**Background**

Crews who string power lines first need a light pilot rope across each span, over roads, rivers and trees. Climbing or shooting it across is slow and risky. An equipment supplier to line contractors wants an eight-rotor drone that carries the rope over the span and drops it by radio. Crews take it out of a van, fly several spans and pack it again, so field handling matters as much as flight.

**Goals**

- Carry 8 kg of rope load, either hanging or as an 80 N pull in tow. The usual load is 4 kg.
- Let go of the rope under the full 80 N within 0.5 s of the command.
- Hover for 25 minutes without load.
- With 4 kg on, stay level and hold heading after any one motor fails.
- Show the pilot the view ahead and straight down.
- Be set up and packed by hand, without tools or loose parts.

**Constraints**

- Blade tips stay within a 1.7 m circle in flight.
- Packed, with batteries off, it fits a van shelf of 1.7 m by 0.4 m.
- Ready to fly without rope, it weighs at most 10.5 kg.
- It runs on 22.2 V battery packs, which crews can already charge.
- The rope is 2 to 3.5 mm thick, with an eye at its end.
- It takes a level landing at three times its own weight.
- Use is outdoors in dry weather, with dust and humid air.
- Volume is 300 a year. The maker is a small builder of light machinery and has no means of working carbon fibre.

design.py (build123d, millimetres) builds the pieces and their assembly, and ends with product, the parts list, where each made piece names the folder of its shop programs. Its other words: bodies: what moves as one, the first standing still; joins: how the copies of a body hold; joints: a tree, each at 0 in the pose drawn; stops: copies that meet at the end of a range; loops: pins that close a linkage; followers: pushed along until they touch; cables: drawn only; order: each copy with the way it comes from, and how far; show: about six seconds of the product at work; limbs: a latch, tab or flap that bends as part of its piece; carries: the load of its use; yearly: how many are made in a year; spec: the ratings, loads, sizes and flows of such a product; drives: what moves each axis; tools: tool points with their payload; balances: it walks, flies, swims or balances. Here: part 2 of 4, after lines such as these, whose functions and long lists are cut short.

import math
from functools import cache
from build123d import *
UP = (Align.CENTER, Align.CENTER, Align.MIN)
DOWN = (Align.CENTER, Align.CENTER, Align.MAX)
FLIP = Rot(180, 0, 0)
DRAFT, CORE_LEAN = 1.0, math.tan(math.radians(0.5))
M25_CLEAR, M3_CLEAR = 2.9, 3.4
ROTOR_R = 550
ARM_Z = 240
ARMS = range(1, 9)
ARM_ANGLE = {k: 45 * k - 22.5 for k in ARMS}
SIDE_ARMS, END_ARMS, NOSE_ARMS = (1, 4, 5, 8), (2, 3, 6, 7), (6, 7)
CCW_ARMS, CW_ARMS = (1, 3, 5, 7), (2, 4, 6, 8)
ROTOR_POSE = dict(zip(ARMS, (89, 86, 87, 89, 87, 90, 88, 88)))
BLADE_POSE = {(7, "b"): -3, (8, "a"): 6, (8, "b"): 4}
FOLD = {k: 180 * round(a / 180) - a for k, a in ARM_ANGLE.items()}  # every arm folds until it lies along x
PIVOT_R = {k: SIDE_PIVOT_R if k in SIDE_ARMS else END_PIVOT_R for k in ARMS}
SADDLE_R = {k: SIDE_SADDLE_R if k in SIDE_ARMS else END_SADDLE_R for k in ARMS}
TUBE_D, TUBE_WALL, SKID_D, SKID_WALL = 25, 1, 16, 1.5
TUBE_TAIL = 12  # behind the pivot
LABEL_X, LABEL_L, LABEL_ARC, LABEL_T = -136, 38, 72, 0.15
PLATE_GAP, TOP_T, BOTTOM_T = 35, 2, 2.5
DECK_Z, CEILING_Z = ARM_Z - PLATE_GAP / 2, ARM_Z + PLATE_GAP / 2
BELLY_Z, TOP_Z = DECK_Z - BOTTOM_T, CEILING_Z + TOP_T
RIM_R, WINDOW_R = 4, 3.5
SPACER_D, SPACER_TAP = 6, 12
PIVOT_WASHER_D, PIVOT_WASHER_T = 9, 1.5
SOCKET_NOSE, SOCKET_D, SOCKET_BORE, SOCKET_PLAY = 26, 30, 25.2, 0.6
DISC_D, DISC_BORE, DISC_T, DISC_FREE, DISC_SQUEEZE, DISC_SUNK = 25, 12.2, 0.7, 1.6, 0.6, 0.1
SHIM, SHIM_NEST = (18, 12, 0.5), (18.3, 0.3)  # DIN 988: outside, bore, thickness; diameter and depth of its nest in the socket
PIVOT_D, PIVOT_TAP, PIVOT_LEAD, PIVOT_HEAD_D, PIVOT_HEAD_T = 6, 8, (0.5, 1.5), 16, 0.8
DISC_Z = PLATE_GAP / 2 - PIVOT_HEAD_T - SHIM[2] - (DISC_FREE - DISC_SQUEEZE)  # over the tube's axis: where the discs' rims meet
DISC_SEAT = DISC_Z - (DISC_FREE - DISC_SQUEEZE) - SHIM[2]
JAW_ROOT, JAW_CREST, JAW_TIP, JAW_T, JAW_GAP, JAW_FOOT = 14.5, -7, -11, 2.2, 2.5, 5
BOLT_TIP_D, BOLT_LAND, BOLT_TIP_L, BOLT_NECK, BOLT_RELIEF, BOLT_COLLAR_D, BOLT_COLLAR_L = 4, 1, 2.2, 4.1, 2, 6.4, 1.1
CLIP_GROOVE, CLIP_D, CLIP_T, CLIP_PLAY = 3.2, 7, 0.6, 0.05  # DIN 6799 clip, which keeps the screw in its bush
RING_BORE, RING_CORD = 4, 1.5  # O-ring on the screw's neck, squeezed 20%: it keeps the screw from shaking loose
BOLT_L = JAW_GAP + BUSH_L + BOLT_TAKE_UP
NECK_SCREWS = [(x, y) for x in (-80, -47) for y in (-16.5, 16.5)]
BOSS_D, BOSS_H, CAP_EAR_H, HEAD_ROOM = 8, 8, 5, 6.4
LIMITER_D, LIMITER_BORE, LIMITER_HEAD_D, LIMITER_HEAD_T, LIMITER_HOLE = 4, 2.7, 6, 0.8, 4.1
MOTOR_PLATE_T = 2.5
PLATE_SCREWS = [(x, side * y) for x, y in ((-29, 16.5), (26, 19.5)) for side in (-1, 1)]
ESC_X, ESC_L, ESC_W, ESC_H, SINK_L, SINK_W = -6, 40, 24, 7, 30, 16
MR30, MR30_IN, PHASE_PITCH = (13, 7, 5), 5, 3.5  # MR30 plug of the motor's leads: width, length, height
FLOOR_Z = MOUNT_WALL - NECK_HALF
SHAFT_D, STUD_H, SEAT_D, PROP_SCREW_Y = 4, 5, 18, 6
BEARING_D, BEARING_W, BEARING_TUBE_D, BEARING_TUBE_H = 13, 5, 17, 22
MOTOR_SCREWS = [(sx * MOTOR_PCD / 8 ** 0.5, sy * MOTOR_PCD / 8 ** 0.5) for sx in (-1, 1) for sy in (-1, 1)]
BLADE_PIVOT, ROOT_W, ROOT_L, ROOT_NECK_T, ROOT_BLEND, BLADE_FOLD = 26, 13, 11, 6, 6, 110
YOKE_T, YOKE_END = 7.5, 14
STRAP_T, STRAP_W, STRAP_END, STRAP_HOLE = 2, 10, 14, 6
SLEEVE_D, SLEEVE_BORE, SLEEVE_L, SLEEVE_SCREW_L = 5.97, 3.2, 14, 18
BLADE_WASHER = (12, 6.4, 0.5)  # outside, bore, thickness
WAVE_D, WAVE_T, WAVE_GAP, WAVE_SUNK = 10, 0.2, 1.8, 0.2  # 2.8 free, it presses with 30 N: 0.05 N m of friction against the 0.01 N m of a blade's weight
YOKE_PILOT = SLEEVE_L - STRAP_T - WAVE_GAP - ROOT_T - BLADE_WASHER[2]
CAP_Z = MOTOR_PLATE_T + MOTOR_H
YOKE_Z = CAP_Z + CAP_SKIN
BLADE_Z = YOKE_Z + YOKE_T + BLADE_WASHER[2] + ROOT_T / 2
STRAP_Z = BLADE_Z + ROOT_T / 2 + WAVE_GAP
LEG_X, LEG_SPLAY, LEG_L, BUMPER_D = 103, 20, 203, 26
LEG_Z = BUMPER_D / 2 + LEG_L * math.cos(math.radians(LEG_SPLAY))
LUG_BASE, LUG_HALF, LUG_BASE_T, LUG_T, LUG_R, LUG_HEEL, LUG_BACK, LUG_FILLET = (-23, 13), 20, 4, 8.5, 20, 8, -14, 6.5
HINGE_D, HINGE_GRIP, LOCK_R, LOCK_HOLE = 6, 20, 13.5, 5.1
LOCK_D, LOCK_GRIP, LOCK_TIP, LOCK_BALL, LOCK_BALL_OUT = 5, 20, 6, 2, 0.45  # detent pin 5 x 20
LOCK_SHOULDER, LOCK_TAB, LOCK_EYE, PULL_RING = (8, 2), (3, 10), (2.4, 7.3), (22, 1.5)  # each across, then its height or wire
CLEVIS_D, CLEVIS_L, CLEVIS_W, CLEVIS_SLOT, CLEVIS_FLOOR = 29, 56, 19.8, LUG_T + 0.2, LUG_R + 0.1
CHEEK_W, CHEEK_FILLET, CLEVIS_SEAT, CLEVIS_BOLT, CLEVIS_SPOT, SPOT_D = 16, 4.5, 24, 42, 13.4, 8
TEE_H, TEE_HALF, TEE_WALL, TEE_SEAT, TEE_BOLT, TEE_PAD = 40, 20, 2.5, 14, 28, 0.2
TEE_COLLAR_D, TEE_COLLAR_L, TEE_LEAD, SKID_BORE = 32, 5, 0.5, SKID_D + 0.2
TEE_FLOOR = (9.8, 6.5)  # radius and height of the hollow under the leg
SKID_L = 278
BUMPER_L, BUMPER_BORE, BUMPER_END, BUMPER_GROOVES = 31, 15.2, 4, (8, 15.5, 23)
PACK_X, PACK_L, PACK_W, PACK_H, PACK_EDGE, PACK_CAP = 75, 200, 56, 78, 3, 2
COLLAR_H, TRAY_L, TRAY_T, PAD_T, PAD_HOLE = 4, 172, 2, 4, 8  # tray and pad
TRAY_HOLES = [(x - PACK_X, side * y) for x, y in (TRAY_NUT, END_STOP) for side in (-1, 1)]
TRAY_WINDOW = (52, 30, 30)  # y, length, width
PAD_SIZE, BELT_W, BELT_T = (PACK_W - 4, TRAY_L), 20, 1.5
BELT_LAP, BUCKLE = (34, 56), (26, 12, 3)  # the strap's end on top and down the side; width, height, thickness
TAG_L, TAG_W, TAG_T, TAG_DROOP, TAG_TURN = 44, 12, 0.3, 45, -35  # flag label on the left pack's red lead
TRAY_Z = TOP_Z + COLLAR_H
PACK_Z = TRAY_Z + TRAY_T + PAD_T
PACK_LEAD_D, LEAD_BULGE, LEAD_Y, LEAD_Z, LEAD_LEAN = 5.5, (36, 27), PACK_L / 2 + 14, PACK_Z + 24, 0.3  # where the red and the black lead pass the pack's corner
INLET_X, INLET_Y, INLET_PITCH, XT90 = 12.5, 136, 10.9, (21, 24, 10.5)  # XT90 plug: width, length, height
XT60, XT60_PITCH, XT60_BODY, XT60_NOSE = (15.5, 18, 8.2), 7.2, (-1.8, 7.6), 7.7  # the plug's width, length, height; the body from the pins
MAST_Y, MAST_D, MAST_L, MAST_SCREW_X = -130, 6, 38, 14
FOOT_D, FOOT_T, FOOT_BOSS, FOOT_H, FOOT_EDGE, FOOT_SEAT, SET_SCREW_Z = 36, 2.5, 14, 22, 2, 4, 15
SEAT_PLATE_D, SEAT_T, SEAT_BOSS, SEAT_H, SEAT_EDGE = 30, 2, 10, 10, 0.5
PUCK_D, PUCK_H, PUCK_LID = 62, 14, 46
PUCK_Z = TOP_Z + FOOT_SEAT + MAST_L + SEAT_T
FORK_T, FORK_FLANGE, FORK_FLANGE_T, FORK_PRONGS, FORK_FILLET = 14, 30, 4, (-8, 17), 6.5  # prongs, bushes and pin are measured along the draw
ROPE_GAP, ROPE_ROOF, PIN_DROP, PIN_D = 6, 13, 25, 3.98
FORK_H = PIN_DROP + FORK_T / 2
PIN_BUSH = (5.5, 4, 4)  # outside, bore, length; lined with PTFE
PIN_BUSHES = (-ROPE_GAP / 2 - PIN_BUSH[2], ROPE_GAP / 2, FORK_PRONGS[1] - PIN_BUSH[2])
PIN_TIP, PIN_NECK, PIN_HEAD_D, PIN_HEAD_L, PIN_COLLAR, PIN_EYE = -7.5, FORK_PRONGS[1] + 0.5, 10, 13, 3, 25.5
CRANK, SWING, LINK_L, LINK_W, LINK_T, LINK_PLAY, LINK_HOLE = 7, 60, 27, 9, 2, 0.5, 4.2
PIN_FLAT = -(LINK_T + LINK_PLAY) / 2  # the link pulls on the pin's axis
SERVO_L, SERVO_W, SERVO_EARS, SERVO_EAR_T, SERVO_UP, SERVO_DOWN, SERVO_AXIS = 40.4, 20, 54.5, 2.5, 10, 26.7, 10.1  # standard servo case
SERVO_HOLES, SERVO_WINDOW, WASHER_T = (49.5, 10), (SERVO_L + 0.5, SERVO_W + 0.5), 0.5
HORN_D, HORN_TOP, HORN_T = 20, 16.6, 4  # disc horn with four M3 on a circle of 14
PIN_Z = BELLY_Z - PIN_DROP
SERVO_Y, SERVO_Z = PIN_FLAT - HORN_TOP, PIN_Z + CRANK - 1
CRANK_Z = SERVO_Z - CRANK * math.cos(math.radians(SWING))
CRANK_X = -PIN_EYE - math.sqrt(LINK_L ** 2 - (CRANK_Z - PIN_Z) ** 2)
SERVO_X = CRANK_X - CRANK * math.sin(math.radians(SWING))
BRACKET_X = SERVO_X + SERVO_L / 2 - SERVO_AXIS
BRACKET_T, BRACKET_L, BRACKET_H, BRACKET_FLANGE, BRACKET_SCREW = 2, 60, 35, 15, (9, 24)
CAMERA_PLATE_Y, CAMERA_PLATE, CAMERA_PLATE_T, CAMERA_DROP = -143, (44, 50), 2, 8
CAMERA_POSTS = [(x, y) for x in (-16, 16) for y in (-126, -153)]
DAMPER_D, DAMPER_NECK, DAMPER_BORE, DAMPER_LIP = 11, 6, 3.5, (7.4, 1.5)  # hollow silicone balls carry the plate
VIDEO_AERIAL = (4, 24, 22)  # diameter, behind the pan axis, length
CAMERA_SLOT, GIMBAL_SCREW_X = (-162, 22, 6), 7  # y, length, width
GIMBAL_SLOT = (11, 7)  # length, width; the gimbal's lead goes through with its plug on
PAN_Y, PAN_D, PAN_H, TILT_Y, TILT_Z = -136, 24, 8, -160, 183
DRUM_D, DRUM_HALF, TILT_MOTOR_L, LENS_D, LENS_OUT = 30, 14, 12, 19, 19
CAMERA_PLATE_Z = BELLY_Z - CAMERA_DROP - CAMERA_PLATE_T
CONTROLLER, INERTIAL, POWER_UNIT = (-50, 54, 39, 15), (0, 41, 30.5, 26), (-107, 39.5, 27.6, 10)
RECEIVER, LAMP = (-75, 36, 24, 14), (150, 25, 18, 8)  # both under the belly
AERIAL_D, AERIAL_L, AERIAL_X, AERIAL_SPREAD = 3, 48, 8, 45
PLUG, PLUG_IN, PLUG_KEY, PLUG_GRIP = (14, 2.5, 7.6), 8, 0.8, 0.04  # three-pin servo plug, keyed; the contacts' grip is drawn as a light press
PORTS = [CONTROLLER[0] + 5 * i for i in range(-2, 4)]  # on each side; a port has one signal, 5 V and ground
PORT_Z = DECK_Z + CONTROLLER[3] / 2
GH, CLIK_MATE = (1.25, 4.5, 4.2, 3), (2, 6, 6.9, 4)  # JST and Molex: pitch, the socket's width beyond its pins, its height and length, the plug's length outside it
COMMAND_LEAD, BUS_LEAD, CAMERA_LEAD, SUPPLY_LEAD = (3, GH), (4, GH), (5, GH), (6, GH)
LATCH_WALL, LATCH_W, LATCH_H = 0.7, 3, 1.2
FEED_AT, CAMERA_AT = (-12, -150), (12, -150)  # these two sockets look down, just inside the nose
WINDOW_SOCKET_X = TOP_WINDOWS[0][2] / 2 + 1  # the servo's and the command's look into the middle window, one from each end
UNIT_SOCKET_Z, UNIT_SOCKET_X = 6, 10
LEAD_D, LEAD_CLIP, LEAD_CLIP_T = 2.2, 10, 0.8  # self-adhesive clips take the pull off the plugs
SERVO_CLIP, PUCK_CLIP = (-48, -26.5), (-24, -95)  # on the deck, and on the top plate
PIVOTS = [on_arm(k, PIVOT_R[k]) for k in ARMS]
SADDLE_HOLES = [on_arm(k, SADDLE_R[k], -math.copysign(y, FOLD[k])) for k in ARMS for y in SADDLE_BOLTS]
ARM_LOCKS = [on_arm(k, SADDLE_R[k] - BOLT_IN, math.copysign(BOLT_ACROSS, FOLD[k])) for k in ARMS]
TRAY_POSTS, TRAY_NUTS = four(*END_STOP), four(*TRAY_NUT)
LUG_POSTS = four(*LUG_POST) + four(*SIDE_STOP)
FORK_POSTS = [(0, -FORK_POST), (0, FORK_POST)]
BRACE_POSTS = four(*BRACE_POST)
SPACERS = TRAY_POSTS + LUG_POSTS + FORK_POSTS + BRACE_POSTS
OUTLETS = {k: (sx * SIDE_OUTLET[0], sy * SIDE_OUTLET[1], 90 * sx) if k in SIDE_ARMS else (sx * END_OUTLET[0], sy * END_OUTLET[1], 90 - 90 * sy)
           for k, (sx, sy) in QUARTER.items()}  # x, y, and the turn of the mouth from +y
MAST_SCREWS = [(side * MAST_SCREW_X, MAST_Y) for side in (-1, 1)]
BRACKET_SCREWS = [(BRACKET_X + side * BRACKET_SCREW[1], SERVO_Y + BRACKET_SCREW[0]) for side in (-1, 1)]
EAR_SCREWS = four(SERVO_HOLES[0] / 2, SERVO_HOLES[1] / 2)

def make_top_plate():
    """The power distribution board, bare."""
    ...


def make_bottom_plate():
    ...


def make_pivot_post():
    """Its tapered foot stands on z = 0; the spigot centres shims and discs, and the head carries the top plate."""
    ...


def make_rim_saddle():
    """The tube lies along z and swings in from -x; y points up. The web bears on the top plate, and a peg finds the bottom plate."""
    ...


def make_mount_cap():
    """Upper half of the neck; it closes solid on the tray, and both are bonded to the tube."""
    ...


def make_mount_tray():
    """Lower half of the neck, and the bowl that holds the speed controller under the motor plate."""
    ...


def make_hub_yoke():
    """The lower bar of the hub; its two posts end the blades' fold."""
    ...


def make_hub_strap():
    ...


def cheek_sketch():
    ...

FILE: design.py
def make_leg_clevis():
    """About the hinge; the leg runs down -z."""
    cheek = Plane.XZ * cheek_sketch()
    with BuildPart() as clevis:
        with Locations((0, 0, CHEEK_W / 2)):
            Cylinder(CLEVIS_D / 2, CLEVIS_L + CHEEK_W / 2, align=DOWN)
        with Locations((0, 0, -CLEVIS_SEAT)):
            Cylinder(SOCKET_BORE / 2, CLEVIS_L, align=DOWN, mode=Mode.SUBTRACT)
        chamfer(clevis.edges().group_by(Axis.Z)[0], 0.5)
        extrude(cheek, CLEVIS_D, both=True, mode=Mode.INTERSECT)
        with Locations((0, 0, -CLEVIS_FLOOR)):
            Box(CLEVIS_D, CLEVIS_SLOT, CLEVIS_L, align=UP, mode=Mode.SUBTRACT)
            with GridLocations(0, CLEVIS_W + CLEVIS_D, 1, 2):
                Box(CLEVIS_D, CLEVIS_D, CLEVIS_L, align=UP, mode=Mode.SUBTRACT)
        for depth, d in ((0, HINGE_D), (LOCK_R, LOCK_HOLE), (CLEVIS_BOLT, M25_CLEAR)):
            with Locations(Location((0, 0, -depth), (90, 0, 0))):
                Cylinder(d / 2, 2 * CLEVIS_D, mode=Mode.SUBTRACT)
        with Locations(*[Location((0, side * CLEVIS_SPOT, -CLEVIS_BOLT), (-90 * side, 0, 0)) for side in (-1, 1)]):
            Cylinder(SPOT_D / 2, 2, align=UP, mode=Mode.SUBTRACT)
    return clevis.part


def make_leg_tube():
    """In the clevis's coordinates."""
    with BuildPart() as tube:
        with BuildSketch(Plane.XY.offset(-CLEVIS_SEAT)):
            Circle(TUBE_D / 2)
            Circle(TUBE_D / 2 - TUBE_WALL, mode=Mode.SUBTRACT)
        extrude(amount=CLEVIS_SEAT + TEE_SEAT - LEG_L)
        with Locations(Location((0, 0, -CLEVIS_BOLT), (90, 0, 0)), Location((0, 0, TEE_BOLT - LEG_L), (0, 90, 0))):
            Cylinder(M25_CLEAR / 2, 2 * TUBE_D, mode=Mode.SUBTRACT)
    return tube.part


def make_skid_tube():
    with BuildPart() as tube:
        with BuildSketch(Plane.YZ):
            Circle(SKID_D / 2)
            Circle(SKID_D / 2 - SKID_WALL, mode=Mode.SUBTRACT)
        extrude(amount=SKID_L / 2, both=True)
        Cylinder(M25_CLEAR / 2, 2 * SKID_D, mode=Mode.SUBTRACT)
    return tube.part


TEE_PADS = [(y, d / 2 + TEE_WALL + TEE_PAD) for y, d in ((0, SKID_D), (TEE_BOLT, TUBE_D))]


@cache
def tee_leg_core():
    """The leg's bore with its lead-in and its shoulder."""
    bore = SOCKET_BORE / 2
    mouth = bore + (TEE_H - TEE_SEAT) * CORE_LEAN
    with BuildPart() as core:
        with BuildSketch():
            Polygon((0, TEE_FLOOR[1]), TEE_FLOOR, (TUBE_D / 2 - TUBE_WALL, TEE_SEAT), (bore, TEE_SEAT), (mouth, TEE_H - TEE_LEAD),
                    (mouth + TEE_LEAD, TEE_H), (0, TEE_H), align=None)
        revolve(axis=Axis.Y)
        Cylinder(SKID_D / 2 + TEE_WALL, 2 * TEE_HALF, rotation=(0, 90, 0), mode=Mode.SUBTRACT)
    return core.part


@cache
def tee_skid_core():
    """One half of the skid's bore, with its lead-in; under the bolt's pads it has no draft."""
    mouth = SKID_BORE / 2 + TEE_HALF * CORE_LEAN
    with BuildPart() as core:
        with BuildSketch():
            Polygon((0, 0), (TEE_HALF, 0), (TEE_HALF, mouth + TEE_LEAD), (TEE_HALF - TEE_LEAD, mouth), (SPOT_D / 2, SKID_BORE / 2), (0, SKID_BORE / 2), align=None)
        revolve(axis=Axis.X)
    return core.part


def make_skid_tee():
    """In one piece, closed round both tubes: the skid lies along x, the leg along y. Both are bonded in, and a snug bolt pins each."""
    leg, skid, outside, collar = tee_leg_core(), tee_skid_core(), TUBE_D / 2 + TEE_WALL, TEE_COLLAR_D / 2
    with BuildPart() as tee:
        with BuildSketch():
            Polygon((0, 0), (SKID_D / 2 + TEE_WALL - 1, 0), (outside, TEE_SEAT - 1), (outside, TEE_H - TEE_COLLAR_L - 0.5), (collar, TEE_H - TEE_COLLAR_L),
                    (collar, TEE_H - TEE_LEAD), (collar - TEE_LEAD, TEE_H), (0, TEE_H), align=None)
        revolve(axis=Axis.Y)
        Cylinder(SKID_D / 2 + TEE_WALL, 2 * TEE_HALF, rotation=(0, 90, 0))
        for y, height in TEE_PADS:
            with Locations((0, y), Location((0, y, 0), (180, 0, 0))):
                Cone(SPOT_D / 2 + 0.5, SPOT_D / 2, height, align=UP)
        add([leg, skid], mode=Mode.SUBTRACT)
        add(skid, rotation=(0, 180, 0), mode=Mode.SUBTRACT)
        with Locations(*[(0, y) for y, _ in TEE_PADS]):
            Cylinder(M25_CLEAR / 2, 2 * TUBE_D, mode=Mode.SUBTRACT)
    return tee.part


def make_bumper():
    """Closed at z = 0, open at the top."""
    with BuildPart() as bumper:
        Cylinder(BUMPER_D / 2, BUMPER_L, align=UP)
        fillet(bumper.edges().filter_by(GeomType.CIRCLE), 2.5)
        with Locations(*[(0, 0, z) for z in BUMPER_GROOVES]):
            Torus(BUMPER_D / 2, 0.9, mode=Mode.SUBTRACT)
        with Locations((0, 0, BUMPER_END)):
            Cylinder(BUMPER_BORE / 2, BUMPER_L, align=UP, mode=Mode.SUBTRACT)
        chamfer(bumper.edges().group_by(Axis.Z)[-1].sort_by(SortBy.LENGTH)[0], 0.8)
    return bumper.part


def make_lock_pin():
    """Its shoulder seats on z = 0; the ball stands out along x."""
    with BuildPart() as pin:
        Cylinder(LOCK_D / 2, LOCK_TAB[1], align=UP)
        fillet(pin.edges().sort_by(Axis.Z)[-1], 0.8)
        Box(LOCK_TAB[0], LOCK_D, LOCK_TAB[1], align=UP, mode=Mode.INTERSECT)
        with Locations(Location((0, 0, LOCK_EYE[1]), (0, 90, 0))):
            Cylinder(LOCK_EYE[0] / 2, LOCK_D, mode=Mode.SUBTRACT)
        Cylinder(LOCK_SHOULDER[0] / 2, LOCK_SHOULDER[1], align=UP)
        Cylinder(LOCK_D / 2, LOCK_GRIP + LOCK_TIP, align=DOWN)
        chamfer(pin.edges().sort_by(Axis.Z)[0], 0.75)
        with Locations((LOCK_D / 2 + LOCK_BALL_OUT - LOCK_BALL / 2, 0, -LOCK_GRIP - LOCK_BALL / 2)):
            Sphere(LOCK_BALL / 2)
    return pin.part


def make_pull_ring():
    """In the pin's coordinates."""
    radius = (PULL_RING[0] - PULL_RING[1]) / 2
    with BuildPart() as pull:
        with Locations(Location((0, 0, LOCK_EYE[1] + radius), (90, 0, 0))):
            Torus(radius, PULL_RING[1] / 2)
    return pull.part


# ---- Packs ----

def make_battery_tray():
    with BuildPart() as tray:
        with BuildSketch():
            RectangleRounded(PACK_W, TRAY_L, RIM_R)
            with GridLocations(0, 2 * TRAY_WINDOW[0], 1, 2):
                RectangleRounded(TRAY_WINDOW[2], TRAY_WINDOW[1], WINDOW_R, mode=Mode.SUBTRACT)
            with Locations(*TRAY_HOLES):
                Circle(M3_CLEAR / 2, mode=Mode.SUBTRACT)
        extrude(amount=TRAY_T)
    return tray.part


def make_battery_pad():
    with BuildPart() as pad:
        with BuildSketch():
            RectangleRounded(*PAD_SIZE, RIM_R)
            with Locations(*TRAY_HOLES):
                Circle(PAD_HOLE / 2, mode=Mode.SUBTRACT)  # room for the screws' heads
        extrude(amount=PAD_T)
    return pad.part


def make_battery():
    with BuildPart() as pack:
        Box(PACK_W, PACK_L - 2 * PACK_CAP, PACK_H, align=UP)
        fillet(pack.edges().filter_by(Axis.Y), PACK_EDGE)
        with Locations((2, PACK_L / 2 - 26, PACK_H)):
            Box(20, 26, 5, align=UP)  # balance plug, folded onto the pack
    return pack.part


def make_battery_end():
    """The pack's end guard; z points out of the pack."""
    with BuildPart() as guard:
        with BuildSketch():
            RectangleRounded(PACK_W, PACK_H, PACK_EDGE)
        extrude(amount=PACK_CAP)
        with BuildSketch(Plane.XY.offset(PACK_CAP)):
            RectangleRounded(PACK_W - 8, PACK_H - 10, 13)
            RectangleRounded(11, 34, 2, mode=Mode.SUBTRACT)
        extrude(amount=-0.8, mode=Mode.SUBTRACT)
    return guard.part


def make_battery_strap():
    """Round pack and tray, from the tray's underside; its rounded end laps over on top and down the outer side, to the buckle."""
    height, (lap, drop) = TRAY_T + PAD_T + PACK_H, BELT_LAP
    side, top = PACK_W / 2 + 2 * BELT_T, height + 2 * BELT_T
    with BuildPart() as strap:
        with BuildSketch(Plane.XZ):
            with Locations((0, height / 2)):
                RectangleRounded(PACK_W + 2 * BELT_T, height + 2 * BELT_T, BELT_T + 1)
            with Locations((side, top)):
                RectangleRounded(lap, drop, 2 * BELT_T + 1, align=Align.MAX)
            with Locations((0, height / 2)):
                Rectangle(PACK_W, height, mode=Mode.SUBTRACT)
        extrude(amount=BELT_W / 2, both=True)
        with BuildSketch(Plane.XY.offset(top)):
            with Locations((side - lap, 0)):
                Rectangle(BELT_W / 2, BELT_W, align=(Align.MIN, Align.CENTER))
                RectangleRounded(lap, BELT_W, BELT_W / 3, align=(Align.MIN, Align.CENTER), mode=Mode.SUBTRACT)
        extrude(amount=-BELT_T, mode=Mode.SUBTRACT)
        with BuildSketch(Plane.YZ.offset(PACK_W / 2)):
            with Locations((0, top - drop - 1)):
                RectangleRounded(*BUCKLE[:2], 2.5)
                Rectangle(BELT_W, BUCKLE[1] / 2, mode=Mode.SUBTRACT)
        extrude(amount=BELT_T + BUCKLE[2])
    return strap.part


def make_lead_tag():
    """Wrapped round a lead that runs along z; the flag droops from it."""
    with BuildPart() as tag:
        with BuildSketch(Plane.XZ):
            Rectangle(TAG_L, TAG_W, rotation=-TAG_DROOP, align=(Align.MIN, Align.CENTER))
            Rectangle(TAG_L, TAG_L, align=(Align.MAX, Align.CENTER), mode=Mode.SUBTRACT)
        extrude(amount=TAG_T / 2, both=True)
        Cylinder(PACK_LEAD_D / 2 + TAG_T, TAG_W)
        Cylinder(PACK_LEAD_D / 2, TAG_L, mode=Mode.SUBTRACT)
    return tag.part


def make_inlet():
    """XT90 socket for a board, lying under it; its mouth looks to +y."""
    width, length, height = XT90
    with BuildPart() as inlet:
        Box(width, length + 4, height, align=(Align.CENTER, Align.MIN, Align.MAX))
        with BuildSketch(Plane.XZ.offset(-length - 4)) as mouth:
            with Locations((0, -height / 2)):
                Rectangle(width - 2, height - 2)
            chamfer(mouth.vertices().group_by(Axis.X)[0], 2.5)  # key
        extrude(amount=10, mode=Mode.SUBTRACT)
    return inlet.part


def make_battery_plug():
    """XT90 plug; y = 0 is the socket's mouth."""
    width, _, height = XT90
    with BuildPart() as plug:
        Box(width, 16, height, align=(Align.CENTER, Align.MIN, Align.CENTER))
        chamfer(plug.edges().filter_by(Axis.Y).group_by(Axis.X)[0], 3)
        with BuildSketch(Plane.XZ) as nose:
            Rectangle(width - 2 + PLUG_GRIP, height - 2 + PLUG_GRIP)
            chamfer(nose.vertices().group_by(Axis.X)[0], 2.5)
        extrude(amount=9.5)
    return plug.part


def xt60_sketch(grow):
    with BuildSketch(Plane.XZ) as keyed:
        with Locations((0, -XT60[2] / 2)):
            Rectangle(XT60[0] + grow, XT60[2] + grow)
        chamfer(keyed.vertices().group_by(Axis.X)[0], 2.4 + 0.3 * grow)  # key
    return keyed.sketch


def make_arm_outlet():
    """XT60 socket for a board, lying under it with its pins at the origin; its shrouded contacts look to +y."""
    nose = Pos(0, XT60_BODY[1]) * xt60_sketch(-1.7)
    with BuildPart() as outlet:
        with Locations((0, XT60_BODY[0])):
            Box(XT60[0], XT60_BODY[1] - XT60_BODY[0], XT60[2], align=(Align.CENTER, Align.MIN, Align.MAX))
        extrude(nose, XT60_NOSE, dir=(0, 1, 0))
    return outlet.part


def make_arm_plug():
    """XT60 plug, whose sheath grips the leads; y = 0 is its mouth."""
    body, mouth = xt60_sketch(-0.2), xt60_sketch(-1.7 - PLUG_GRIP)
    with BuildPart() as plug:
        extrude(body, XT60[1], dir=(0, 1, 0))
        extrude(mouth, XT60_NOSE + 0.3, dir=(0, 1, 0), mode=Mode.SUBTRACT)
    return plug.part


def bead(length, width, height):
    """Resin that covers live pins where they come through the board."""
    with BuildPart() as resin:
        with BuildSketch():
            SlotOverall(length, width)
        extrude(amount=height)
        fillet(resin.edges().group_by(Axis.Z)[-1], 0.8 * height)
    return resin.part


# ---- Mast ----

def make_mast_foot():
    with BuildPart() as foot:
        Cylinder(FOOT_D / 2, FOOT_T, align=UP)
        Cylinder(FOOT_BOSS / 2, FOOT_H, align=UP)
        chamfer(foot.edges().sort_by(Axis.Z)[-1], FOOT_EDGE)
        with Locations((0, 0, FOOT_SEAT)):
            Cylinder(MAST_D / 2 + 0.05, FOOT_H, align=UP, mode=Mode.SUBTRACT)
        with Locations((MAST_SCREW_X, 0), (-MAST_SCREW_X, 0)):
            Cylinder(M3_CLEAR / 2, FOOT_T, align=UP, mode=Mode.SUBTRACT)
        with Locations(Location((0, 0, SET_SCREW_Z), (90, 0, 0))):
            Cylinder(1.5, FOOT_BOSS, align=UP, mode=Mode.SUBTRACT)
    return foot.part


def make_mast():
    with BuildPart() as mast:
        Cylinder(MAST_D / 2, MAST_L, align=UP)
    return mast.part


def make_puck_seat():
    """z = 0 is the face that carries the puck; the boss points away from it."""
    with BuildPart() as seat:
        Cylinder(SEAT_PLATE_D / 2, SEAT_T, align=UP)
        Cylinder(SEAT_BOSS / 2, SEAT_H, align=UP)
        chamfer(seat.edges().sort_by(Axis.Z)[-1], SEAT_EDGE)
        with Locations((0, 0, SEAT_T)):
            Cylinder(MAST_D / 2 + 0.05, SEAT_H, align=UP, mode=Mode.SUBTRACT)
    return seat.part


def make_puck():
    r = PUCK_D / 2
    with BuildPart() as puck:
        with BuildSketch(Plane.XZ):
            with BuildLine():
                Polyline((PUCK_LID / 2 + 0.5, PUCK_H - 0.5), (PUCK_LID / 2 + 0.5, PUCK_H - 1.3), (PUCK_LID / 2 - 0.5, PUCK_H - 1.3),
                         (PUCK_LID / 2 - 0.5, PUCK_H), (0, PUCK_H), (0, 0), (r - 3, 0))  # with the seam round the lid
                RadiusArc((r - 3, 0), (r, 3), -3)
                Line((r, 3), (r, 6))
                RadiusArc((r, 6), (PUCK_LID / 2 + 0.5, PUCK_H - 0.5), -8)
            make_face()
        revolve(axis=Axis.Z)
        with BuildSketch(Plane.XY.offset(2)):
            Polygon((-4, 2 - r), (0, -r - 3), (4, 2 - r), align=None)  # points to the nose
        extrude(amount=4)
    return puck.part


# ---- Rope release ----

def fork_sketch():
    """As seen along the pin."""
    half = FORK_T / 2
    with BuildSketch() as fork:
        Rectangle(2 * FORK_FLANGE, FORK_FLANGE_T, align=(Align.CENTER, Align.MAX))
        Rectangle(FORK_T, PIN_DROP, align=(Align.CENTER, Align.MAX))
        fillet(fork.vertices().filter_by(lambda v: abs(v.Y + FORK_FLANGE_T) < 0.01 and abs(v.X) < FORK_T), FORK_FILLET)
        with Locations((0, -PIN_DROP)):
            Circle(half)
    return fork.sketch


def make_release_fork():
    """The pin draws along z; the rope's slot runs along x."""
    outline = Plane.XY.offset(FORK_PRONGS[0]) * fork_sketch()
    with BuildPart() as fork:
        extrude(outline, FORK_PRONGS[1] - FORK_PRONGS[0])
        with Locations((0, -ROPE_ROOF, 0)):
            Box(2 * FORK_FLANGE, FORK_H, ROPE_GAP, align=(Align.CENTER, Align.MAX, Align.CENTER), mode=Mode.SUBTRACT)
        with Locations((0, -PIN_DROP, FORK_PRONGS[1])):
            Hole(PIN_BUSH[0] / 2)
        with Locations(*[Location((y, 0, 0), (90, 0, 0)) for _, y in FORK_POSTS]):
            Cylinder(M3_CLEAR / 2, FORK_FLANGE_T, align=UP, mode=Mode.SUBTRACT)
    return fork.part


def make_release_pin():
    """Along z, measured like the fork; shut, the head stands just clear of it, so that the servo doesn't stall."""
    with BuildPart() as pin:
        with Locations((0, 0, PIN_NECK)):
            Cylinder(PIN_HEAD_D / 2, PIN_HEAD_L, align=UP)
            Cylinder(PIN_D / 2, PIN_NECK - PIN_TIP, align=DOWN)
        chamfer(pin.edges().sort_by(Axis.Z)[0], 0.6)
        with Locations((PIN_FLAT, 0, PIN_NECK + PIN_COLLAR)):
            Box(PIN_HEAD_D, PIN_HEAD_D, PIN_HEAD_L, align=(Align.MIN, Align.CENTER, Align.MIN), mode=Mode.SUBTRACT)
        with Locations(Location((0, 0, PIN_EYE), (0, 90, 0))):
            Cylinder(1.5, 2 * PIN_HEAD_D, mode=Mode.SUBTRACT)
    return pin.part


def make_release_link():
    with BuildPart() as link:
        with BuildSketch():
            with Locations((LINK_L / 2, 0)):
                SlotCenterToCenter(LINK_L, LINK_W)
            with Locations((0, 0), (LINK_L, 0)):
                Circle(LINK_HOLE / 2, mode=Mode.SUBTRACT)
        extrude(amount=LINK_T)
    return link.part


def make_servo_bracket():
    """The web's inner face lies on z = 0 with the servo's window at the origin; the flange stands up at +y."""
    top = BELLY_Z - SERVO_Z
    with BuildPart() as bracket:
        with BuildSketch(Plane.YZ) as section:
            Polygon((top - BRACKET_H, -BRACKET_T), (top, -BRACKET_T), (top, BRACKET_FLANGE), (top - BRACKET_T, BRACKET_FLANGE),
                    (top - BRACKET_T, 0), (top - BRACKET_H, 0), align=None)
            fillet(section.vertices().sort_by_distance((top, -BRACKET_T))[0], 2 * BRACKET_T)
            fillet(section.vertices().sort_by_distance((top - BRACKET_T, 0))[0], BRACKET_T)
        extrude(amount=BRACKET_L / 2, both=True)
        Box(*SERVO_WINDOW, 3 * BRACKET_T, mode=Mode.SUBTRACT)  # window of a standard servo
        with Locations(*EAR_SCREWS):
            Cylinder(M3_CLEAR / 2, BRACKET_T, align=DOWN, mode=Mode.SUBTRACT)
        with Locations(*[Location((side * BRACKET_SCREW[1], top, BRACKET_SCREW[0]), (90, 0, 0)) for side in (-1, 1)]):
            Cylinder(M3_CLEAR / 2, BRACKET_T, align=UP, mode=Mode.SUBTRACT)
    return bracket.part


def make_servo_case():
    """The output's axis is z; the ears' underside lies on z = 0."""
    with BuildPart() as case:
        with Locations((SERVO_L / 2 - SERVO_AXIS, 0, SERVO_UP)):
            Box(SERVO_L, SERVO_W, SERVO_UP + SERVO_DOWN, align=DOWN)
        fillet(case.edges().filter_by(Axis.Z), 1)
        with BuildSketch():
            with Locations((SERVO_L / 2 - SERVO_AXIS, 0)):
                RectangleRounded(SERVO_EARS, SERVO_W, 1.6)
                with Locations(*EAR_SCREWS):
                    Circle(2.2, mode=Mode.SUBTRACT)
        extrude(amount=SERVO_EAR_T)
        with Locations((0, 0, SERVO_UP)):
            Cylinder(6.5, 1.6, align=UP)
        with Locations((0, 0, SERVO_UP - 2)):
            Cylinder(3, 4, align=UP, mode=Mode.SUBTRACT)
    return case.part


def make_servo_horn():
    """Output spline with its aluminium disc, whose screw is sunk; the link takes the hole at +x."""
    with BuildPart() as horn:
        with BuildSketch(Plane.XY.offset(HORN_TOP)):
            Circle(HORN_D / 2)
            with PolarLocations(CRANK, 4):
                Circle(1.5, mode=Mode.SUBTRACT)
        extrude(amount=-HORN_T)
        with Locations((0, 0, SERVO_UP - 2)):
            Cylinder(2.95, HORN_TOP - SERVO_UP, align=UP)
    return horn.part


# ---- Camera and control units ----

def make_camera_plate():
    with BuildPart() as plate:
        with BuildSketch():
            RectangleRounded(*CAMERA_PLATE, 5)
            with Locations((0, -CAMERA_PLATE_Y)):
                with Locations((0, CAMERA_SLOT[0])):
                    SlotOverall(*CAMERA_SLOT[1:], mode=Mode.SUBTRACT)
                with Locations(*CAMERA_POSTS):
                    Circle(DAMPER_NECK / 2, mode=Mode.SUBTRACT)
                with Locations((0, PAN_Y)):
                    SlotOverall(*GIMBAL_SLOT, rotation=90, mode=Mode.SUBTRACT)
                    with GridLocations(2 * GIMBAL_SCREW_X, 0, 2, 1):
                        Circle(M25_CLEAR / 2, mode=Mode.SUBTRACT)
        extrude(amount=CAMERA_PLATE_T)
    return plate.part


def make_camera_damper():
    """Its ball stands on z = 0; a lip at each end buttons into a plate."""
    with BuildPart() as damper:
        Cylinder(DAMPER_D / 2, CAMERA_DROP, align=UP)
        fillet(damper.edges().filter_by(GeomType.CIRCLE), 2)
        with Locations((0, 0, -CAMERA_PLATE_T)):
            Cylinder(DAMPER_NECK / 2, CAMERA_PLATE_T + CAMERA_DROP + BOTTOM_T, align=UP)
        with Locations(Pos(0, 0, -CAMERA_PLATE_T) * FLIP, Pos(0, 0, CAMERA_DROP + BOTTOM_T)):
            Cone(DAMPER_LIP[0] / 2, DAMPER_NECK / 2 - 0.3, DAMPER_LIP[1], align=UP)
        Cylinder(DAMPER_BORE / 2, 4 * CAMERA_DROP, mode=Mode.SUBTRACT)
        with Locations((0, 0, CAMERA_DROP / 2)):
            Sphere(CAMERA_DROP / 2 - 0.3, mode=Mode.SUBTRACT)
    return damper.part


def make_gimbal_base():
    """The pan motor's stator, hanging from z = 0, with the video transmitter's aerial."""
    d, back, length = VIDEO_AERIAL
    with BuildPart() as base:
        with Locations((0, back, (d - PAN_H) / 2 + 1)):
            Cylinder(d / 2 + 0.5, length, align=DOWN)
        fillet(base.edges().filter_by(GeomType.CIRCLE), 1.5)
        with Locations(Location((0, 0, -PAN_H / 2), (-90, 0, 0))):
            Cylinder(d / 2, back, align=UP)
        Cylinder(PAN_D / 2, PAN_H, align=DOWN)
        with GridLocations(2 * GIMBAL_SCREW_X, 0, 2, 1):
            Cylinder(1.25, 5, align=DOWN, mode=Mode.SUBTRACT)
        with Locations((0, 0, -PAN_H)):
            Cylinder(3.05, 4, align=UP, mode=Mode.SUBTRACT)
    return base.part


def make_gimbal_yoke():
    """The pan motor's rotor, and the arm that carries the tilt motor; in the base's coordinates."""
    tilt = (TILT_Y - PAN_Y, TILT_Z - CAMERA_PLATE_Z)
    top, inner = -PAN_H - 0.3, DRUM_HALF + 0.5
    with BuildPart() as yoke:
        with Locations((0, 0, top)):
            Cylinder(PAN_D / 2, 4, align=DOWN)
            Cylinder(3, 4.3, align=UP)
            Box(inner + TILT_MOTOR_L - 2, 12, 4, align=(Align.MIN, Align.CENTER, Align.MAX))
        with BuildSketch(Plane.YZ.offset(inner + 3)):
            Polygon((6, top), (-6, top), (tilt[0], tilt[1] + 7), (tilt[0], tilt[1] - 9), (6, top - 8), align=None)
        extrude(amount=TILT_MOTOR_L - 5)
        with Locations(Location((inner, *tilt), (0, 90, 0))):
            Cylinder(DRUM_D / 2 - 0.5, TILT_MOTOR_L, align=UP)
            Cylinder(3.05, 6, align=UP, mode=Mode.SUBTRACT)
        fillet(yoke.edges().group_by(Axis.X)[-1], 1.2)
    return yoke.part


def make_camera():
    with BuildPart() as camera:
        Cylinder(DRUM_D / 2, 2 * DRUM_HALF, rotation=(0, 90, 0))
        fillet(camera.edges().filter_by(GeomType.CIRCLE).sort_by(Axis.X)[0], 3)
        with Locations(Rot(0, 90, 0)):
            Cylinder(3, DRUM_HALF + 6.5, align=UP)
        with Locations(Rot(90, 0, 0)):
            Cylinder(LENS_D / 2, LENS_OUT, align=UP)
            with Locations((0, 0, LENS_OUT)):
                Cone(LENS_D / 2 - 4, LENS_D / 2 - 2, 1.5, align=DOWN, mode=Mode.SUBTRACT)
    return camera.part


def mouth_sketch(lead, grow=0):
    """The opening of a latched socket; the latch lies at +y."""
    pins, (pitch, margin, size, _) = lead
    with BuildSketch() as mouth:
        Rectangle((pins - 1) * pitch + margin - 2 * LATCH_WALL + grow, size - 2 * LATCH_WALL + grow)
        chamfer(mouth.vertices().group_by(Axis.Y)[0], PLUG_KEY)
    return mouth.sketch


def mouth_depth(lead):
    return lead[1][2] - LATCH_WALL


def latched_socket(lead):
    """Its mouth lies on z = 0 and looks up."""
    (pins, (pitch, margin, size, _)), mouth = lead, mouth_sketch(lead)
    with BuildPart() as socket:
        Box((pins - 1) * pitch + margin, size, size, align=DOWN)
        extrude(mouth, -mouth_depth(lead), mode=Mode.SUBTRACT)
    return socket.part


def latched_plug(lead):
    """In its socket's coordinates; of the latch only the thumb piece is drawn."""
    (_, _, size, outside), body = lead[1], mouth_sketch(lead, PLUG_GRIP)
    with BuildPart() as plug:
        extrude(body, outside)
        extrude(body, 0.3 - mouth_depth(lead))
        with Locations((0, size / 2 - LATCH_WALL, outside)):
            Box(LATCH_W, LATCH_H, outside - 0.5, align=(Align.CENTER, Align.MIN, Align.MAX))
    return plug.part


def mouth_at(at, looks, latch):
    return Plane(origin=at, z_dir=looks, x_dir=Vector(latch).cross(Vector(looks))).location


SUPPLY_SOCKET = mouth_at((UNIT_SOCKET_X, -CONTROLLER[2] / 2, UNIT_SOCKET_Z), (0, -1, 0), (0, 0, 1))
BUS_SOCKETS = [mouth_at((INERTIAL[1] / 2, 0, UNIT_SOCKET_Z), (1, 0, 0), (0, 0, 1)),  # for the controller, the lamp and the satellite receiver
               mouth_at((UNIT_SOCKET_X, INERTIAL[2] / 2, UNIT_SOCKET_Z), (0, 1, 0), (0, 0, 1)),
               mouth_at((-UNIT_SOCKET_X, 0, INERTIAL[3]), (0, 0, 1), (1, 0, 0))]


def case(unit, lead=None, sockets=()):
    mouths = [at * mouth_sketch(lead) for at in sockets]
    with BuildPart() as box:
        Box(*unit[1:], align=UP)
        fillet(box.edges().filter_by(Axis.Z), 3)
        chamfer(box.edges().group_by(Axis.Z)[-1], 1)
        for mouth in mouths:
            extrude(mouth, -mouth_depth(lead), mode=Mode.SUBTRACT)
    return box.part


def port_sketch(grow=0):
    with BuildSketch(Plane.YZ) as port:
        Rectangle(PLUG[1], PLUG[2] + grow)
        chamfer(port.vertices().group_by(Axis.X)[0], PLUG_KEY)
    return port.sketch


def make_flight_controller():
    y0, length, _, height = CONTROLLER
    box = case(CONTROLLER, SUPPLY_LEAD, [SUPPLY_SOCKET])
    ports = [Rot(0, 0, turn) * Pos(length / 2, y - y0, height / 2) * port_sketch() for turn in (0, 180) for y in PORTS]
    with BuildPart() as controller:
        add(box)
        for port in ports:
            extrude(port, -PLUG_IN, mode=Mode.SUBTRACT)
    return controller.part


def make_radio_receiver():
    """Its two aerials stand square to each other, clear of the frame."""
    box = case(RECEIVER)
    with BuildPart() as receiver:
        add(box)
        with Locations(*[Location((side * AERIAL_X, 0, RECEIVER[3] - AERIAL_D), (0, side * AERIAL_SPREAD, 0)) for side in (-1, 1)]):
            Cylinder(AERIAL_D / 2, AERIAL_L, align=UP)
            Cone(AERIAL_D, AERIAL_D / 2 + 0.3, AERIAL_L / 4, align=UP)
    return receiver.part


def make_signal_plug():
    body = port_sketch(PLUG_GRIP)
    with BuildPart() as plug:
        extrude(body, PLUG[0])
    return plug.part


def make_lead_clip():
    """Its base sticks on z = 0; the lead lies along y and snaps in from above."""
    with BuildPart() as clip:
        Box(LEAD_CLIP, LEAD_CLIP, LEAD_CLIP_T, align=UP)
        fillet(clip.edges().filter_by(Axis.Z), 1.5)
        with BuildSketch(Plane.XZ):
            with Locations((0, LEAD_CLIP_T + LEAD_D / 2)):
                Circle(LEAD_D / 2 + LEAD_CLIP_T - 0.1)
                Circle(LEAD_D / 2, mode=Mode.SUBTRACT)
                Rectangle(LEAD_D / 2, LEAD_D, align=(Align.CENTER, Align.MIN), mode=Mode.SUBTRACT)
        extrude(amount=LEAD_CLIP / 4, both=True)
    return clip.part


# ---- Standard parts ----

def socket_screw(d, length, head, height, key, dome=False):
    with BuildPart() as screw:
        Cylinder(head / 2, height, align=UP)
        if dome:
            fillet(screw.edges().sort_by(Axis.Z)[-1], height * 0.82)
        else:
            chamfer(screw.edges().sort_by(Axis.Z)[-1], d / 12)
        Cylinder(d / 2, length, align=DOWN)
        chamfer(screw.edges().sort_by(Axis.Z)[0], 0.12 * d)
        with BuildSketch(Plane.XY.offset(height)):
            RegularPolygon(key / 2, 6, major_radius=False)
        extrude(amount=-0.55 * height, mode=Mode.SUBTRACT)
    return screw.part


@cache
def cap_screw(d, length):
    return socket_screw(d, length, *{2.5: (4.5, 2.5, 2), 3: (5.5, 3, 2.5)}[d])  # ISO 4762

@cache
def button_screw(d, length):
    return socket_screw(d, length, *{2.5: (4.7, 1.4, 1.5), 3: (5.7, 1.65, 2)}[d], dome=True)  # ISO 7380


def shoulder_screw(d, length, shoulder_d, shoulder, head, height, key, dome=False):
    """Its origin lies under the head."""
    plain = socket_screw(d, shoulder + length, head, height, key, dome)
    with BuildPart() as screw:
        add(plain)
        Cylinder(shoulder_d / 2, shoulder, align=DOWN)
    return screw.part


def make_blade_screw():
    """ISO 7380-2, M3, with its flange."""
    plain = socket_screw(3, SLEEVE_SCREW_L, 5.2, 1.65, 2, dome=True)
    with BuildPart() as screw:
        add(plain)
        Cylinder(6.9 / 2, 0.7, align=UP)
    return screw.part


@cache
def lock_nut(d):
    flats, hexagon, height = {2.5: (5, 2, 2.75), 3: (5.5, 2.4, 4), 5: (8, 4.7, 6.2)}[d]  # ISO 10511
    with BuildPart() as nut:
        with BuildSketch():
            RegularPolygon(flats / 2, 6, major_radius=False)
        extrude(amount=hexagon)
        Cylinder(0.46 * flats, height, align=UP)
        Cylinder(d / 2, height, align=UP, mode=Mode.SUBTRACT)
    return nut.part


def sleeve(outer, bore, length, align=UP):
    with BuildPart() as part:
        Cylinder(outer / 2, length, align=align)
        Cylinder(bore / 2, length, align=align, mode=Mode.SUBTRACT)
    return part.part


def make_disc_spring():
    """With its outer edge on z = 0: as it sits, but a little into its shim."""
    height = DISC_FREE - DISC_SQUEEZE + DISC_SUNK
    with BuildPart() as disc:
        with BuildSketch(Plane.XZ):
            Polygon((DISC_D / 2, 0), (DISC_D / 2, DISC_T), (DISC_BORE / 2, height), (DISC_BORE / 2, height - DISC_T), align=None)
        revolve(axis=Axis.Z)
    return disc.part


def make_wave_spring():
    """Crest to crest, with flat ends; its waves are drawn square."""
    rise = (WAVE_GAP + WAVE_SUNK - WAVE_T) / 2
    with BuildPart() as spring:
        Cylinder(WAVE_D / 2, WAVE_GAP + WAVE_SUNK, align=UP)
        Cylinder(BLADE_WASHER[1] / 2, WAVE_GAP + WAVE_SUNK, align=UP, mode=Mode.SUBTRACT)
        for turn in (0, 1):
            with Locations((0, 0, WAVE_T + turn * rise)):
                with PolarLocations(WAVE_D / 2 - 1, 3, start_angle=60 * turn):
                    Box(WAVE_D / 2, 0.55 * WAVE_D, rise - WAVE_T, align=UP, mode=Mode.SUBTRACT)
    return spring.part


def make_e_clip():
    """Open toward +x."""
    with BuildPart() as clip:
        with BuildSketch():
            Circle(CLIP_D / 2)
            Circle(CLIP_GROOVE / 2, mode=Mode.SUBTRACT)
            Rectangle(CLIP_D, 0.85 * CLIP_GROOVE, align=(Align.MIN, Align.CENTER), mode=Mode.SUBTRACT)
        extrude(amount=CLIP_T)
    return clip.part


def make_o_ring():
    with BuildPart() as o_ring:
        Torus((RING_BORE + RING_CORD) / 2, RING_CORD / 2)
    return o_ring.part


def headed_sleeve(outer, bore, length, head, height):
    """Its origin lies under the head."""
    with BuildPart() as part:
        Cylinder(head / 2, height, align=UP)
        Cylinder(outer / 2, length, align=DOWN)
        Cylinder(bore / 2, 2 * (length + height), mode=Mode.SUBTRACT)
    return part.part


def make_set_screw():
    with BuildPart() as screw:
        Cylinder(1.5, (FOOT_BOSS - MAST_D) / 2, align=DOWN)
        chamfer(screw.edges().sort_by(Axis.Z)[0], 0.35)
        with BuildSketch():
            RegularPolygon(0.75, 6, major_radius=False)
        extrude(amount=-1.6, mode=Mode.SUBTRACT)
    return screw.part


# ---- Where the copies stand: for each piece, the body and the place of every copy ----

ARM = {k: Pos(0, 0, ARM_Z) * Rot(0, 0, ARM_ANGLE[k]) for k in ARMS}
ROOT = {k: ARM[k] * Pos(PIVOT_R[k], 0, 0) for k in ARMS}
SADDLE = {k: ARM[k] * Pos(SADDLE_R[k], 0, 0) * Rot(0, 0, -math.copysign(90, FOLD[k])) * Rot(90, 0, 0) for k in ARMS}
BOLT = {k: Pos(x, y, DECK_Z + JAW_GAP) for k, (x, y) in zip(ARMS, ARM_LOCKS)}
OUTLET = {k: Pos(x, y, CEILING_Z) * Rot(0, 0, turn) for k, (x, y, turn) in OUTLETS.items()}
MOUNT = {k: ARM[k] * Pos(ROTOR_R, 0, 0) for k in ARMS}
MOTOR = {k: MOUNT[k] * Pos(0, 0, MOTOR_PLATE_T) for k in ARMS}
ROTOR = {k: MOUNT[k] * Rot(0, 0, ROTOR_POSE[k]) for k in ARMS}
ROOTS = {(k, end): ROTOR[k] * Rot(0, 0, turn) * Pos(BLADE_PIVOT, 0, 0) for k in ARMS for end, turn in (("a", 0), ("b", 180))}
SIDES = {"left": Rot(0, 0, 0), "right": Rot(0, 0, 180)}
LUG = {s: turn * Pos(LEG_X, 0, LEG_Z) for s, turn in SIDES.items()}
LEG = {s: LUG[s] * Rot(0, -LEG_SPLAY, 0) for s in SIDES}
TEE = {s: LEG[s] * Plane(origin=(0, 0, -LEG_L), x_dir=(0, 1, 0), z_dir=(1, 0, 0)).location for s in SIDES}
LOCK = {s: LEG[s] * Pos(0, CLEVIS_W / 2, -LOCK_R) * Rot(-90, 0, 0) * Rot(0, 0, 90) for s in SIDES}
PACK = [turn * Pos(PACK_X, 0, 0) for turn in SIDES.values()]
FORK = Pos(0, 0, BELLY_Z) * Plane(origin=(0, 0, 0), x_dir=(0, -1, 0), z_dir=(-1, 0, 0)).location
FACING_AFT = Plane(origin=(0, 0, 0), x_dir=(-1, 0, 0), z_dir=(0, 1, 0)).location  # x along the pin's draw, y up
SERVO = Pos(SERVO_X, SERVO_Y, SERVO_Z) * FACING_AFT
BRACKET = Pos(BRACKET_X, SERVO_Y, SERVO_Z) * FACING_AFT
MOTOR_PLUG = Pos(ESC_X - ESC_L / 2 + MR30[1], 0, FLOOR_Z + ESC_H + MR30[2] / 2)
GIMBAL = Pos(0, PAN_Y, CAMERA_PLATE_Z)
FOOT = Pos(0, MAST_Y, TOP_Z)
TAG = Pos(PACK_X + LEAD_BULGE[0], LEAD_Y, LEAD_Z) * Rot(math.degrees(math.atan(LEAD_LEAN)), 0, TAG_TURN)
FEED_MOUTH, CAMERA_MOUTH = (mouth_at((*at, CEILING_Z - family[2]), (0, 0, -1), (0, -1, 0)) for at, family in ((FEED_AT, CLIK_MATE), (CAMERA_AT, GH)))
SERVO_MOUTH, COMMAND_MOUTH = (mouth_at((side * WINDOW_SOCKET_X, 0, CEILING_Z - family[2] / 2), (-side, 0, 0), (0, 0, -1)) for side, family in ((-1, CLIK_MATE), (1, GH)))
SUPPLY_MOUTH = Pos(0, CONTROLLER[0], DECK_Z) * SUPPLY_SOCKET
BUS_MOUTHS = [Pos(0, INERTIAL[0], DECK_Z) * at for at in BUS_SOCKETS]
BLACK_ARMS = [k for k in ARMS if k not in NOSE_ARMS]


def fixed(spots, z, turn=Location()):
    return [("frame", Pos(x, y, z) * turn) for x, y in spots]


def each(body, frames, *places, only=ARMS):
    """Copies at these places on every arm, rotor or leg."""
    return [(f"{body} {k}", frames[k] * place) for k in frames if k in only or k in SIDES for place in places or [Location()]]


def at_roots(*heights):
    return [(f"rotor {k}", frame * Pos(0, 0, z)) for (k, _), frame in ROOTS.items() for z in heights]


def blades(arms):
    return [(f"blade {k}{end}", frame * Pos(0, 0, BLADE_Z) * Rot(0, 0, BLADE_POSE.get((k, end), 0))) for (k, end), frame in ROOTS.items() if k in arms]


def bumpers(way):
    return [(f"leg {s}", TEE[s] * Rot(0, 90 * way * flip, 0) * Pos(0, 0, -SKID_L / 2 - BUMPER_END)) for s, flip in zip(SIDES, (1, -1))]


CENTRE = [(0, 0)]
COPIES = {
    "Bottom plate": fixed(CENTRE, BELLY_Z),
    "Top plate": fixed(CENTRE, CEILING_Z),
    "Spacer": fixed(SPACERS, DECK_Z),
    "Pivot post": fixed(PIVOTS, DECK_Z),
    "Belly screw": fixed(PIVOTS + TRAY_POSTS + BRACE_POSTS, BELLY_Z, FLIP),
    "Lug screw": fixed(LUG_POSTS, BELLY_Z - LUG_BASE_T, FLIP) + fixed(FORK_POSTS, BELLY_Z - FORK_FLANGE_T, FLIP),
    "Top screw": fixed(LUG_POSTS + FORK_POSTS + BRACE_POSTS, TOP_Z) + fixed(PIVOTS, TOP_Z + PIVOT_WASHER_T),
    "Pivot washer": fixed(PIVOTS, TOP_Z),
    "Pivot spring": fixed(PIVOTS, ARM_Z + DISC_Z, FLIP) + fixed(PIVOTS, ARM_Z + DISC_Z),
    "Pivot shim": fixed(PIVOTS, ARM_Z + DISC_SEAT) + fixed(PIVOTS, CEILING_Z - PIVOT_HEAD_T - SHIM[2]),
    "Rim saddle": [("frame", SADDLE[k]) for k in ARMS],
    "Saddle screw": fixed(SADDLE_HOLES, TOP_Z),
    "Saddle nut": fixed(SADDLE_HOLES, BELLY_Z, FLIP),
    "Lock bush": fixed(ARM_LOCKS, DECK_Z),
    "Arm lock bolt": each("arm lock", BOLT),
    "Lock ring": each("arm lock", BOLT, Pos(0, 0, BOLT_COLLAR_L + BOLT_RELIEF / 2 - BOLT_L)),
    "Lock clip": each("arm lock", BOLT, Pos(0, 0, -BOLT_LAND - CLIP_T)),
    "Side arm tube": each("arm", ROOT, only=SIDE_ARMS),
    "End arm tube": each("arm", ROOT, only=END_ARMS),
    "Root socket": each("arm", ROOT),
    "Pivot sleeve": each("arm", ROOT),
    "Cable grommet": each("arm", ROOT, Pos(-TUBE_TAIL, 0, 0) * Rot(0, 90, 0)),
    "Warning label": each("arm", MOUNT, Pos(LABEL_X, 0, 0) * Rot(-LABEL_ARC / 2, 0, 0)),
    "Mount tray": each("arm", MOUNT, only=BLACK_ARMS),
    "Red mount tray": each("arm", MOUNT, only=NOSE_ARMS),
    "Mount cap": each("arm", MOUNT, only=BLACK_ARMS),
    "Red mount cap": each("arm", MOUNT, only=NOSE_ARMS),
    "Insert": each("arm", MOUNT, *[Pos(x, y, 0) for x, y in NECK_SCREWS + PLATE_SCREWS]),
    "Neck sleeve": each("arm", MOUNT, *[Pos(x, y, CAP_EAR_H) for x, y in NECK_SCREWS]),
    "Neck screw": each("arm", MOUNT, *[Pos(x, y, CAP_EAR_H + LIMITER_HEAD_T) for x, y in NECK_SCREWS]),
    "Speed controller": each("arm", MOUNT, Pos(ESC_X, 0, FLOOR_Z)),
    "Motor plug": each("arm", MOUNT, MOTOR_PLUG),
    "Motor plate": each("arm", MOUNT),
    "Plate screw": each("arm", MOUNT, *[Pos(x, y, MOTOR_PLATE_T) for x, y in PLATE_SCREWS]),
    "Motor screw": each("arm", MOUNT, *[Pos(x, y, 0) * FLIP for x, y in MOTOR_SCREWS]),
    "Motor base": each("arm", MOTOR),
    "Motor stator": each("arm", MOTOR),
    "Motor bearing": each("arm", MOTOR, Pos(0, 0, 0), Pos(0, 0, BEARING_TUBE_H - BEARING_W)),
    "Motor bell": each("rotor", ROTOR, Pos(0, 0, MOTOR_PLATE_T)),
    "Rotor cap": each("rotor", ROTOR, Pos(0, 0, CAP_Z)),
    "Hub yoke": each("rotor", ROTOR, Pos(0, 0, YOKE_Z), only=CCW_ARMS),
    "Red hub yoke": each("rotor", ROTOR, Pos(0, 0, YOKE_Z), only=CW_ARMS),
    "Hub strap": each("rotor", ROTOR, Pos(0, 0, STRAP_Z), only=CCW_ARMS),
    "Red hub strap": each("rotor", ROTOR, Pos(0, 0, STRAP_Z), only=CW_ARMS),
    "Hub screw": each("rotor", ROTOR, *[Pos(0, side * PROP_SCREW_Y, YOKE_Z + YOKE_T) for side in (-1, 1)]),
    "Blade sleeve": at_roots(YOKE_Z + YOKE_T - YOKE_PILOT),
    "Blade washer": at_roots(YOKE_Z + YOKE_T),
    "Blade spring": at_roots(STRAP_Z - WAVE_GAP - WAVE_SUNK),
    "Blade screw": at_roots(STRAP_Z + STRAP_T),
    "CCW blade": blades(CCW_ARMS),
    "CW blade": blades(CW_ARMS),
    "Blade bush": blades(ARMS),
    "Leg lug": [("frame", LUG[s]) for s in SIDES],
    "Leg clevis": each("leg", LEG),
    "Hinge screw": each("leg", LEG, Pos(0, CLEVIS_W / 2, 0) * Rot(-90, 0, 0)),
    "Hinge nut": each("leg", LEG, Pos(0, CLEVIS_W / 2 - HINGE_GRIP, 0) * Rot(90, 0, 0)),
    "Lock pin": each("lock", LOCK),
    "Pull ring": each("lock", LOCK),
    "Leg tube": each("leg", LEG),
    "Clevis bolt": each("leg", LEG, Pos(0, CLEVIS_SPOT, -CLEVIS_BOLT) * Rot(-90, 0, 0)),
    "Clevis nut": each("leg", LEG, Pos(0, -CLEVIS_SPOT, -CLEVIS_BOLT) * Rot(90, 0, 0)),
    "Skid tee": each("leg", TEE),
    "Skid tube": each("leg", TEE),
    "Skid bolt": each("leg", TEE, Pos(0, *TEE_PADS[0])),
    "Tee bolt": each("leg", TEE, Pos(0, *TEE_PADS[1])),
    "Tee nut": each("leg", TEE, *[Pos(0, y, -z) * FLIP for y, z in TEE_PADS]),
    "Front bumper": bumpers(1),
    "Rear bumper": bumpers(-1),
    "Tray collar": fixed(TRAY_POSTS + TRAY_NUTS, TOP_Z),
    "Tray screw": fixed(TRAY_POSTS, TRAY_Z + TRAY_T),
    "Tray nut": fixed(TRAY_NUTS, CEILING_Z, FLIP),
    "Inner tray screw": fixed(TRAY_NUTS, TRAY_Z + TRAY_T),
    "Battery tray": [("frame", at * Pos(0, 0, TRAY_Z)) for at in PACK],
    "Battery pad": [("frame", at * Pos(0, 0, TRAY_Z + TRAY_T)) for at in PACK],
    "Battery": fixed([(PACK_X, 0), (-PACK_X, 0)], PACK_Z),
    "Battery end": [("frame", at * Pos(0, side * (PACK_L / 2 - PACK_CAP), PACK_Z + PACK_H / 2) * Rot(-90 * side, 0, 0)) for at in PACK for side in (-1, 1)],
    "Battery strap": [("frame", at * Pos(0, 0, TRAY_Z)) for at in PACK],
    "Lead tag": [("frame", TAG)],
    "Battery inlet": fixed([(side * INLET_X, INLET_Y - 4) for side in (1, -1)], CEILING_Z),
    "Battery plug": fixed([(side * INLET_X, INLET_Y + XT90[1]) for side in (1, -1)], CEILING_Z - XT90[2] / 2),
    "Inlet bead": fixed([(0, INLET_Y)], TOP_Z),
    "Arm outlet": [("frame", OUTLET[k]) for k in ARMS],
    "Arm plug": [("frame", OUTLET[k] * Pos(0, XT60_BODY[1], 0)) for k in ARMS],
    "Outlet bead": [("frame", OUTLET[k] * Pos(0, 0, TOP_T)) for k in ARMS],
    "Mast foot": [("frame", FOOT)],
    "Mast screw": fixed(MAST_SCREWS, TOP_Z + FOOT_T),
    "Mast nut": fixed(MAST_SCREWS, CEILING_Z, FLIP),
    "Set screw": [("frame", FOOT * Pos(0, -FOOT_BOSS / 2, SET_SCREW_Z) * Rot(90, 0, 0))],
    "Mast": [("frame", FOOT * Pos(0, 0, FOOT_SEAT))],
    "Puck seat": fixed([(0, MAST_Y)], PUCK_Z, FLIP),
    "Satellite receiver": fixed([(0, MAST_Y)], PUCK_Z),
    "Release fork": [("frame", FORK)],
    "Pin bush": [("frame", FORK * Pos(0, -PIN_DROP, z)) for z in PIN_BUSHES],
    "Release pin": [("pin", FORK * Pos(0, -PIN_DROP, 0) * Rot(0, 0, 180))],
    "Release link": [("link", Pos(-PIN_EYE, -LINK_T / 2, PIN_Z) * FACING_AFT * Rot(0, 0, math.degrees(math.asin((CRANK_Z - PIN_Z) / LINK_L))))],
    "Link screw": [(body, Pos(x, -PIN_FLAT, z) * FACING_AFT) for body, x, z in (("pin", -PIN_EYE, PIN_Z), ("horn", CRANK_X, CRANK_Z))],
    "Servo bracket": [("frame", BRACKET)],
    "Bracket screw": fixed(BRACKET_SCREWS, BELLY_Z - BRACKET_T, FLIP),
    "Servo case": [("frame", SERVO * Rot(0, 0, 180))],
    "Servo horn": [("horn", SERVO * Rot(0, 0, -90 - SWING))],
    "Servo washer": [("frame", BRACKET * Pos(x, y, SERVO_EAR_T)) for x, y in EAR_SCREWS],
    "Servo screw": [("frame", BRACKET * Pos(x, y, SERVO_EAR_T + WASHER_T)) for x, y in EAR_SCREWS],
    "Servo nut": [("frame", BRACKET * Pos(x, y, -BRACKET_T) * FLIP * Rot(0, 0, 30)) for x, y in EAR_SCREWS],
    "Camera plate": fixed([(0, CAMERA_PLATE_Y)], CAMERA_PLATE_Z),
    "Camera damper": fixed(CAMERA_POSTS, BELLY_Z - CAMERA_DROP),
    "Gimbal screw": fixed([(side * GIMBAL_SCREW_X, PAN_Y) for side in (-1, 1)], CAMERA_PLATE_Z + CAMERA_PLATE_T),
    "Gimbal base": [("frame", GIMBAL)],
    "Gimbal yoke": [("gimbal", GIMBAL)],
    "Camera": [("camera", Pos(0, TILT_Y, TILT_Z))],
    "Flight controller": fixed([(0, CONTROLLER[0])], DECK_Z),
    "Signal plug": [("frame", Pos(side * (CONTROLLER[1] / 2 - PLUG_IN), y, PORT_Z) * turn) for side, turn in zip((1, -1), SIDES.values()) for y in PORTS][:-1],  # one port is spare
    "Inertial unit": fixed([(0, INERTIAL[0])], DECK_Z),
    "Power unit": fixed([(0, POWER_UNIT[0])], DECK_Z),
    "Radio receiver": fixed([(0, RECEIVER[0])], BELLY_Z, FLIP),
    "Status lamp": fixed([(0, LAMP[0])], BELLY_Z, FLIP),
    **{f"{circuit} {half}": [("frame", at)] for circuit, at in (("Feed", FEED_MOUTH), ("Camera", CAMERA_MOUTH), ("Servo", SERVO_MOUTH), ("Command", COMMAND_MOUTH))
       for half in ("socket", "plug")},
    "Supply plug": [("frame", SUPPLY_MOUTH)],
    "Bus plug": [("frame", at) for at in BUS_MOUTHS],
    "Lead clip": fixed([SERVO_CLIP], DECK_Z) + fixed([PUCK_CLIP], TOP_Z),
}


def placed(piece, shape):
    return [place * shape for _, place in COPIES[piece]]


def named(piece, body=None):
    """The names of a piece's copies, or of those on one body."""
    return [f"{piece}-{i}" for i, (on, _) in enumerate(COPIES[piece], 1) if body in (None, on)]


if __name__ == "__main__":
    tray, cap, yoke, strap, bumper = make_mount_tray(), make_mount_cap(), make_hub_yoke(), make_hub_strap(), make_bumper()
    assembly = Compound(children=[
        *placed("Bottom plate", make_bottom_plate()),  # Bottom plate
        *placed("Top plate", make_top_plate()),  # Top plate
        *placed("Spacer", sleeve(SPACER_D, 3, PLATE_GAP)),  # Spacer
        *placed("Pivot post", make_pivot_post()),  # Pivot post
        *placed("Belly screw", button_screw(3, 8)),  # Belly screw
        *placed("Lug screw", button_screw(3, 12)),  # Lug screw
        *placed("Top screw", button_screw(3, 10)),  # Top screw
        *placed("Pivot washer", sleeve(PIVOT_WASHER_D, 3.2, PIVOT_WASHER_T)),  # Pivot washer
        *placed("Pivot spring", make_disc_spring()),  # Pivot spring
        *placed("Pivot shim", sleeve(*SHIM)),  # Pivot shim
        *placed("Rim saddle", make_rim_saddle()),  # Rim saddle
        *placed("Saddle screw", cap_screw(3, 45)),  # Saddle screw
        *placed("Saddle nut", lock_nut(3)),  # Saddle nut
